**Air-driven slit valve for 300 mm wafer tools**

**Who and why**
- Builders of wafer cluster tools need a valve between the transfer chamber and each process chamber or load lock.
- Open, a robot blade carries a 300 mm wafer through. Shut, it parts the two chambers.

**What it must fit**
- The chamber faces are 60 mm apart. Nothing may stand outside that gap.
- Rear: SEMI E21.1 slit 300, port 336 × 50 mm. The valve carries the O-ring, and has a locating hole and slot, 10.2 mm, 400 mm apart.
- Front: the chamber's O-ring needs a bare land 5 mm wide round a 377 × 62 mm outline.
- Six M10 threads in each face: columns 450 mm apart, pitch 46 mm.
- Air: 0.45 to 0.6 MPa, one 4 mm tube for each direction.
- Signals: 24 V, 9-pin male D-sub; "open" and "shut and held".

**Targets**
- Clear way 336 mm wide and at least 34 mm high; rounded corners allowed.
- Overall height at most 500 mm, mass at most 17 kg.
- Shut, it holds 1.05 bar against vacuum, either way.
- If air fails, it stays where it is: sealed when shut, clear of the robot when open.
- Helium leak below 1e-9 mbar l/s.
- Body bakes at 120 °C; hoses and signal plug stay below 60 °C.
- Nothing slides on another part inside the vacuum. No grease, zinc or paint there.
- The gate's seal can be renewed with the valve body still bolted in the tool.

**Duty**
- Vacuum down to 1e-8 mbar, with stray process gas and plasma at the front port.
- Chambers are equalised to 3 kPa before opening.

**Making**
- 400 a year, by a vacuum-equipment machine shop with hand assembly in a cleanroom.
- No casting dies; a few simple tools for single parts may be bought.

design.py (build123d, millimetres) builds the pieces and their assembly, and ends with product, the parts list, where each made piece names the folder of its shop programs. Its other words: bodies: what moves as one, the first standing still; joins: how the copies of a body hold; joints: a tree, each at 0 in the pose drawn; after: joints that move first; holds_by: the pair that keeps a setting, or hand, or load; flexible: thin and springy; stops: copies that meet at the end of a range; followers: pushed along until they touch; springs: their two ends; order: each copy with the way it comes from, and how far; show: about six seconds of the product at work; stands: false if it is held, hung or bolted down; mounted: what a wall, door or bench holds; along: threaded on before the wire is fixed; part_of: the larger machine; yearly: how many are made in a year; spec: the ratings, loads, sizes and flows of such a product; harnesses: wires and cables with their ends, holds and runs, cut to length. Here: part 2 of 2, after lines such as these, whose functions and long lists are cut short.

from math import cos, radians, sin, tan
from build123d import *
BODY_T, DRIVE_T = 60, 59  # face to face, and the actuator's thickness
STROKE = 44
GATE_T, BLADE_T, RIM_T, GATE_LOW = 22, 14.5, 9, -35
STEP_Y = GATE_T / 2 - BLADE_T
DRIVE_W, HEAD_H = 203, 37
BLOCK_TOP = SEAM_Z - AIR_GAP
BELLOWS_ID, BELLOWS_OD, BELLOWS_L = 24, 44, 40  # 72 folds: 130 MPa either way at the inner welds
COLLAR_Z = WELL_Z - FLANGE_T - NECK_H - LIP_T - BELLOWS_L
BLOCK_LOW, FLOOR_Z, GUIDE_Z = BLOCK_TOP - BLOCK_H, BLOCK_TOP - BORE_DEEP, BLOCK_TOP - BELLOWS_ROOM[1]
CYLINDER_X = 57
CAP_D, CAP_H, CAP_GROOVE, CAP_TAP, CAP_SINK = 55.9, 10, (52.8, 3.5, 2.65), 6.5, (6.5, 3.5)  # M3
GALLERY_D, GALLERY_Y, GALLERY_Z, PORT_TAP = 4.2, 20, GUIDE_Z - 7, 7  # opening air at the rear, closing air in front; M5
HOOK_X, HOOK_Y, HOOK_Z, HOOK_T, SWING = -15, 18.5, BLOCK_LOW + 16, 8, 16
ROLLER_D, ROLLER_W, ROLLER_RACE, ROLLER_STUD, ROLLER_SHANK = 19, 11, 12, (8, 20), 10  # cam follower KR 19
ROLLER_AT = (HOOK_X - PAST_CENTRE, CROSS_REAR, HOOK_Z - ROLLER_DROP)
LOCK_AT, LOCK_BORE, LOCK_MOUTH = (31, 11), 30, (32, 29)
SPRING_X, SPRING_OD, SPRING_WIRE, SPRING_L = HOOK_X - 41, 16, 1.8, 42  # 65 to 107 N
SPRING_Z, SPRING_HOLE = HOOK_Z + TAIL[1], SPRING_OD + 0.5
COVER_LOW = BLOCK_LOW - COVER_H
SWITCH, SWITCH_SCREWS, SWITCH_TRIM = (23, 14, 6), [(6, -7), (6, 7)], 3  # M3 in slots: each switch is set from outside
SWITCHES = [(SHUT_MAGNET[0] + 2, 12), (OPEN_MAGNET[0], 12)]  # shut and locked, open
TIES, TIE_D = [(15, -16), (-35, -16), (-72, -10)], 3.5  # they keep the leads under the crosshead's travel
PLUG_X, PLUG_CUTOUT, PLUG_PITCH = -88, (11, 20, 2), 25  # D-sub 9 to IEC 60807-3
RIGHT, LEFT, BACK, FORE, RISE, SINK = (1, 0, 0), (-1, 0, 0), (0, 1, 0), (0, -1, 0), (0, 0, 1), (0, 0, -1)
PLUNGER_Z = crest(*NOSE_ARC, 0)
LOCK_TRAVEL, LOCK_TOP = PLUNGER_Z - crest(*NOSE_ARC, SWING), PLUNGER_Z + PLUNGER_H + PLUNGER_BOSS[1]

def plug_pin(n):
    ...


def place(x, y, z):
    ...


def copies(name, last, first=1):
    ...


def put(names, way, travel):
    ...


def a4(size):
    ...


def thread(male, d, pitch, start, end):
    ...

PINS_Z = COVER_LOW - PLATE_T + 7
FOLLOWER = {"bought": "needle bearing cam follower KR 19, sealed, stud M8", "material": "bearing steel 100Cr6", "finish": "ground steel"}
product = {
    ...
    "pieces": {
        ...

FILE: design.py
        "Roller stud": {**FOLLOWER, "grams": 17, "threads": thread(True, 8, 1.25, [0, 0, -ROLLER_SHANK], [0, 0, -ROLLER_STUD[1]])},
        "Lock roller": {**FOLLOWER, "grams": 13},
        "Hook pivot": {"bought": "hardened dowel pin 8 m6 x 20 with pulling thread, ISO 8735", "material": "hardened steel, 60 HRC", "finish": "ground steel", "grams": 7},
        "Dowel": a4("ISO2338 5x20"), "Gate dowel": a4("ISO2338 4x12"),
        "Gate screw": {**a4("ISO4762 M5x14"), "finish": "silver"},  # silver plated, so that it can't gall in the stem
        "Bonnet screw": a4("ISO4762 M5x25"), "Flange screw": a4("ISO4762 M4x14"), "Tie screw": a4("ISO4762 M6x150"),
        "Stem screw": a4("ISO4762 M8x25"), "Key screw": a4("ISO4026 M6x8"), "Rod screw": a4("ISO4762 M6x30"),
        "Gate washer": {"bought": "conical spring washer M5, DIN 6796, 5.3 x 11 x 1.2", "material": "stainless spring steel 301", "finish": "stainless", "grams": 0.7},
        "Stem shim": {"bought": "shim ring 8 x 14 x 0.5, steel, DIN 988", "material": "steel strip, cold rolled", "finish": "steel", "grams": 0.4},
        "Cap screw": a4("ISO4762 M3x8"), "Cover screw": a4("ISO4762 M5x120"),
        "Switch screw": a4("ISO4762 M3x10"), "Switch nut": a4("ISO4032 M3"),
        "Gallery plug": {"bought": "pneumatic blanking plug M5, hexagon socket 2.5", "material": "brass", "finish": "nickel", "grams": 1.8, "threads": thread(True, 5, 0.8, [0, 0, 0], [0, 0, -5.5])},
        "Liner pin": {"bought": "slotted spring pin ISO 8752 3 x 10, stainless", "material": "stainless spring steel 301", "finish": "stainless", "grams": 0.3},
        "Sealing washer": {"bought": "sealing ring 5 x 8 x 1", "material": "PA6", "finish": "white plastic", "grams": 0.04},
        "Magnet": {"bought": "MAGNET 5x4"},
        "Throttle": {"bought": "meter-out throttle fitting M5, 4 mm tube, 10 bar", "material": "brass", "finish": "nickel", "grams": 9, "threads": thread(True, 5, 0.8, [0, 0, 0], [0, 0, -5.5])},
        "Reed switch": {"bought": "flange reed switch with LED and leads, 24 V 100 mA", "material": "PBT-GF30", "finish": "black plastic", "grams": 3},
        "Connector": {"bought": "D-sub 9 male panel connector, solder cups", "material": "steel", "finish": "nickel", "grams": 6},
        "Jack screw": {"bought": "D-sub jack screw, M3 x 4 stud", "material": "brass", "finish": "nickel", "grams": 1, "threads": thread(True, 3, 0.5, [0, 0, 0], [0, 0, -4])},
    },
    "bodies": {
        "frame": ["Body-1"],
        "gate": ["Gate-1", "Gate seal-1", *copies("Gate pad", 8), "Stem-1", "Bellows collar-1", "Stem shim-1", "Crosshead-1", "Stem screw-1", "Key screw-1",
                 "Magnet-1", "Roller stud-1",
                 *[c for name in ("Gate screw", "Gate washer", "Gate dowel", "Piston", "Piston seal", "Wear band", "Bumper", "Piston rod", "Rod screw") for c in copies(name, 2)]],
        "roller": ["Lock roller-1"],
        "lock": ["Lock piston-1", "Lock seal-1"],
        "hook": ["Lock hook-1", "Hook bush-1", "Magnet-2"],
    },
    "joins": [
        ["Gate seal-1", "Gate-1", "overmould"], ["Magnet-1", "Crosshead-1", "glue"], ["Magnet-2", "Lock hook-1", "glue"],
        ["Chamber seal-1", "Body-1", "snap"],  # squeezed past the lips of its dovetail groove
        ["Bellows collar-1", "Stem-1", "weld"],
        ["Bellows-1", "Bellows flange-1", "weld"],  # micro-plasma at the lip; the moving end is welded to the collar likewise
        *[[c, "Body-1", "press"] for c in copies("Liner pin", 2) + copies("Dowel", 2)], ["Liner pin-1", "Port liner-1", "press"],
        *[[c, "Stem-1", "press"] for c in copies("Gate dowel", 2)], ["Hook bush-1", "Lock hook-1", "press"],
        *[[c, "Gate-1", "press"] for c in copies("Gate pad", 8)],  # each is also held by its ring
        *[[c, "Cylinder block-1", "press"] for c in copies("Stem bush", 2) + copies("Rod bush", 2) + copies("Dowel", 5, 3) + ["Hook pivot-1"]],
        *[[f"Bumper-{n}", f"Piston rod-{n}", "press"] for n in (1, 2)],  # stretched onto the rod
        # These are screwed; the glue is a threadlocker that a key can undo
        ["Stem screw-1", "Stem-1", "glue"], ["Key screw-1", "Crosshead-1", "glue"], ["Roller stud-1", "Crosshead-1", "glue"],
        *[[c, "Base plate-1", "glue"] for c in copies("Jack screw", 2)],
        *[[f"{name}-{n}", f"Piston rod-{n}", "glue"] for name in ("Piston", "Rod screw") for n in (1, 2)],
    ],
    "joints": [
        {"name": "lock", "type": "slide", "on": "frame", "moves": "lock", "at": place(*LOCK_AT, PLUNGER_Z), "axis": SINK, "range": [0, LOCK_TRAVEL], "holds_by": "load"},  # air moves it
        {"name": "hook", "type": "hinge", "on": "frame", "moves": "hook", "at": place(HOOK_X, HOOK_Y, HOOK_Z), "axis": BACK, "range": [0, SWING]},
        {"name": "gate", "type": "slide", "on": "frame", "moves": "gate", "at": place(0, 0, GUIDE_Z), "axis": SINK, "range": [0, STROKE],
         "after": {"lock": LOCK_TRAVEL}, "holds_by": ["Lock hook-1", "Lock roller-1"]},
        {"name": "roller", "type": "hinge", "on": "gate", "moves": "roller", "at": place(ROLLER_AT[0], HOOK_Y, ROLLER_AT[2]), "axis": BACK},
    ],
    "followers": [{"joint": "hook", "between": ["Lock hook-1", "Lock piston-1"], "toward": -1}],
    "stops": [
        {"joint": "gate", "at": 0, "between": ["Crosshead-1", "Cylinder block-1"]},
        {"joint": "gate", "at": STROKE, "between": ["Bumper-1", "Cylinder block-1"]},
        {"joint": "lock", "at": 0, "between": ["Lock piston-1", "Cylinder block-1"]},
        {"joint": "hook", "at": SWING, "between": ["Lock hook-1", "Cylinder block-1"]},
    ],
    "springs": [
        {"copy": "Bellows-1", "from": ["frame", place(0, 0, COLLAR_Z + BELLOWS_L)], "to": ["gate", place(0, 0, COLLAR_Z)]},
        {"copy": "Lock spring-1", "from": ["frame", place(SPRING_X, HOOK_Y, SPRING_Z + SPRING_L)], "to": ["hook", place(SPRING_X, HOOK_Y, SPRING_Z)]},
    ],
    "order": [
        {"group": "module", "steps": [
            put("Bonnet-1", RISE, 60),
            {"group": "feedthrough", "steps": [  # welded in a jig that squares the flange to the stem's flats
                put("Stem-1", RISE, 10), put("Bellows collar-1", SINK, 155), put("Bellows-1", RISE, 140), put("Bellows flange-1", RISE, 100),
                put(copies("Gate dowel", 2), BACK, 30), put("Flange seal-1", RISE, 90)]},
            put("@feedthrough", SINK, 110), put(copies("Flange screw", 4), SINK, 210),
            {"group": "cylinders", "steps": [
                put("Cylinder block-1", RISE, 10), put("Stem bush-1", SINK, 25), put("Stem bush-2", RISE, 120), put(copies("Dowel", 5, 3), RISE, 15),
                put(copies("Rod seal", 2), SINK, 35), put(copies("Rod bush", 2), SINK, 30),
                put(copies("Sealing washer", 2), RISE, 20), put(copies("Gallery plug", 2), RISE, 20),
                *[step for n in (1, 2) for step in (
                    {"group": f"piston {n}", "steps": [
                        put(f"Piston rod-{n}", RISE, 10), put(f"Bumper-{n}", RISE, 25), put(f"Piston-{n}", RISE, 25), put(f"Piston seal-{n}", RISE, 15), put(f"Wear band-{n}", SINK, 160)]},
                    put(f"@piston {n}", RISE, 195),
                    {"group": f"head {n}", "steps": [
                        put(f"Cylinder cap-{n}", RISE, 10), put(f"Head seal-{n}", RISE, 15), put(f"Insulator-{n}", RISE, 10), put(f"Cap screw-{n}", RISE, 15)]},
                    put(f"@head {n}", RISE, 30))]]},
            put("@cylinders", SINK, 200), put(copies("Tie screw", 4), SINK, 210),
            {"group": "lock", "steps": [put("Lock piston-1", RISE, 10), put("Lock seal-1", RISE, 15)]},
            put("@lock", SINK, 70), put("Lock spring-1", SINK, 60),
            {"group": "hook", "steps": [put("Lock hook-1", RISE, 10), put("Hook bush-1", BACK, 15), put("Magnet-2", SINK, 10)]},
            put("@hook", SINK, 70), put("Hook pivot-1", BACK, 25),
            {"group": "crosshead", "steps": [
                put("Crosshead-1", RISE, 10), put("Magnet-1", SINK, 10), put("Stem shim-1", RISE, 20)]},  # the shim is picked after a trial closing
            put("@crosshead", SINK, 40), put(copies("Rod screw", 2), SINK, 45), put("Key screw-1", FORE, 25), put("Stem screw-1", SINK, 40),
            put(["Roller stud-1", "Lock roller-1"], BACK, 40),
            put(copies("Sealing washer", 4, 3), RIGHT, 130), put(copies("Throttle", 2), RIGHT, 130), put("Cover-1", SINK, 90),
            {"group": "base", "steps": [
                put("Base plate-1", RISE, 10), put(copies("Reed switch", 2), RISE, 15), put(copies("Switch screw", 4), SINK, 15), put(copies("Switch nut", 4), RISE, 15),
                put("Connector-1", SINK, 15), put(copies("Jack screw", 2), SINK, 15)]},
            put("@base", SINK, 30), put(copies("Cover screw", 4), SINK, 110), put("Bonnet seal-1", RISE, 60),
            {"group": "gate", "steps": [
                put("Gate-1", RISE, 10), put("Gate seal-1", RISE, 55),  # the seal is moulded in place
                put(copies("Gate pad", 4), FORE, 25), put(copies("Gate pad", 8, 5), BACK, 10)]},
            put("@gate", BACK, 45), put(copies("Gate washer", 2), BACK, 50), put(copies("Gate screw", 2), BACK, 50)]},
        put("Body-1", RISE, 10), put(copies("Dowel", 2), SINK, 50),
        put("@module", SINK, 140), put(copies("Bonnet screw", 8), SINK, 50),  # the gate is drawn back for this
        put("Chamber seal-1", BACK, 10),
        {"group": "liner", "steps": [put("Port liner-1", RISE, 10), put(copies("Liner pin", 2), BACK, 10)]}, put("@liner", FORE, 20),
    ],
    "harnesses": [{
        "name": "Position switches", "after": "Jack screw-2",
        "ends": {
            **{end: {"on": f"Reed switch-{n}", "by": "lead", "at": place(x, y - SWITCH[0] / 2, COVER_LOW + SWITCH[2] / 2), "out": FORE, "row": RIGHT, "pitch": 1.5}
               for n, end, (x, y) in zip((1, 2), ("shut", "open"), SWITCHES)},
            "x1": {"on": "Connector-1", "by": "solder", "at": place(PLUG_X, 0, PINS_Z), "out": RISE,
                   "pins": {str(n): place(PLUG_X + plug_pin(n)[0], plug_pin(n)[1], PINS_Z) for n in (1, 2, 7, 8)}}},
        "holds": {tie: {"tie": "Base plate-1", "at": place(x, y, COVER_LOW + 1.5), "along": LEFT} for tie, (x, y) in zip(("right", "middle", "left"), TIES)},
        "runs": [["open", 35, "right", 52, "middle", 40, "left", 35, "x1"], ["shut", 35, "middle"]],
        "wires": [["OPEN+", "x1.1", "open.1", "AWG26 brown", 0.1], ["OPEN", "x1.7", "open.2", "AWG26 blue", 0.1],
                  ["SHUT+", "x1.2", "shut.1", "AWG26 brown", 0.1], ["SHUT", "x1.8", "shut.2", "AWG26 blue", 0.1]],
    }],
    "show": [{"move": {"lock": LOCK_TRAVEL}, "seconds": 0.5}, {"move": {"gate": STROKE}, "seconds": 2.5},
             {"move": {"gate": 0}, "seconds": 2.5}, {"move": {"lock": 0}, "seconds": 0.5}],
    "spec": {
        "mates": [["Body-1", "slit 300", place(0, BODY_T / 2, 0), BACK], ["Body-1", "maker's front port 38 x 336", place(0, -BODY_T / 2, 0), FORE],
                  ["Body-1", "M10"], ["Connector-1", "D-sub 9"]],
        "vacuum": ["Body-1", "Port liner-1", "Bonnet-1", "Gate-1", "Gate seal-1", "Stem-1", "Bellows-1", "Bellows flange-1", "Bellows collar-1",
                   "Chamber seal-1", "Bonnet seal-1", "Flange seal-1", *copies("Gate pad", 8),
                   *[c for name in ("Liner pin", "Gate screw", "Gate washer", "Gate dowel") for c in copies(name, 2)]],
        "mbar": 1e-8, "wafer": 300, "volts": 24, "grams": 15000,
        "bake_c": 120, "range_c": [10, 120],  # of the body; behind its insulators the actuator stays under 60
        "bar": 6,  # of the drive's air; the body bears 1.2 absolute
        "work": [{"drive": "gate", "by": "fluid", "out": "gate", "travel": STROKE, "newtons": 1800, "rated": 2030}],  # at 0.45 MPa
        "loads": [{"in": "Cylinder block-1", "bar": 10}, {"joint": "gate", "newtons": 2100},  # on the lock: the seal, and 1.2 bar from the front
                  *[{"on": "Gate-1", "newtons": 1900, "way": way, "at": place(0, y, 0)} for way, y in ((BACK, STEP_Y), (FORE, GATE_T / 2))]],  # 1.2 bar, either way
        "flows": [{"of": "nitrogen", "bar": 1.2, "in": place(0, -BODY_T / 3, 0), "out": place(0, BODY_T / 3, 0), "open": {"lock": LOCK_TRAVEL, "gate": STROKE}, "shut": {"gate": 0}, "bore": 35},
                  *[{"of": "air", "bar": 6, "in": place(DRIVE_W / 2, s * GALLERY_Y, GALLERY_Z), "out": place(-CYLINDER_X, s * GALLERY_Y, z), "bore": bore}
                    for s, z, bore in ((1, BLOCK_TOP - CAP_H - 1, 1), (-1, FLOOR_Z - 1, 2))]],
    },
}
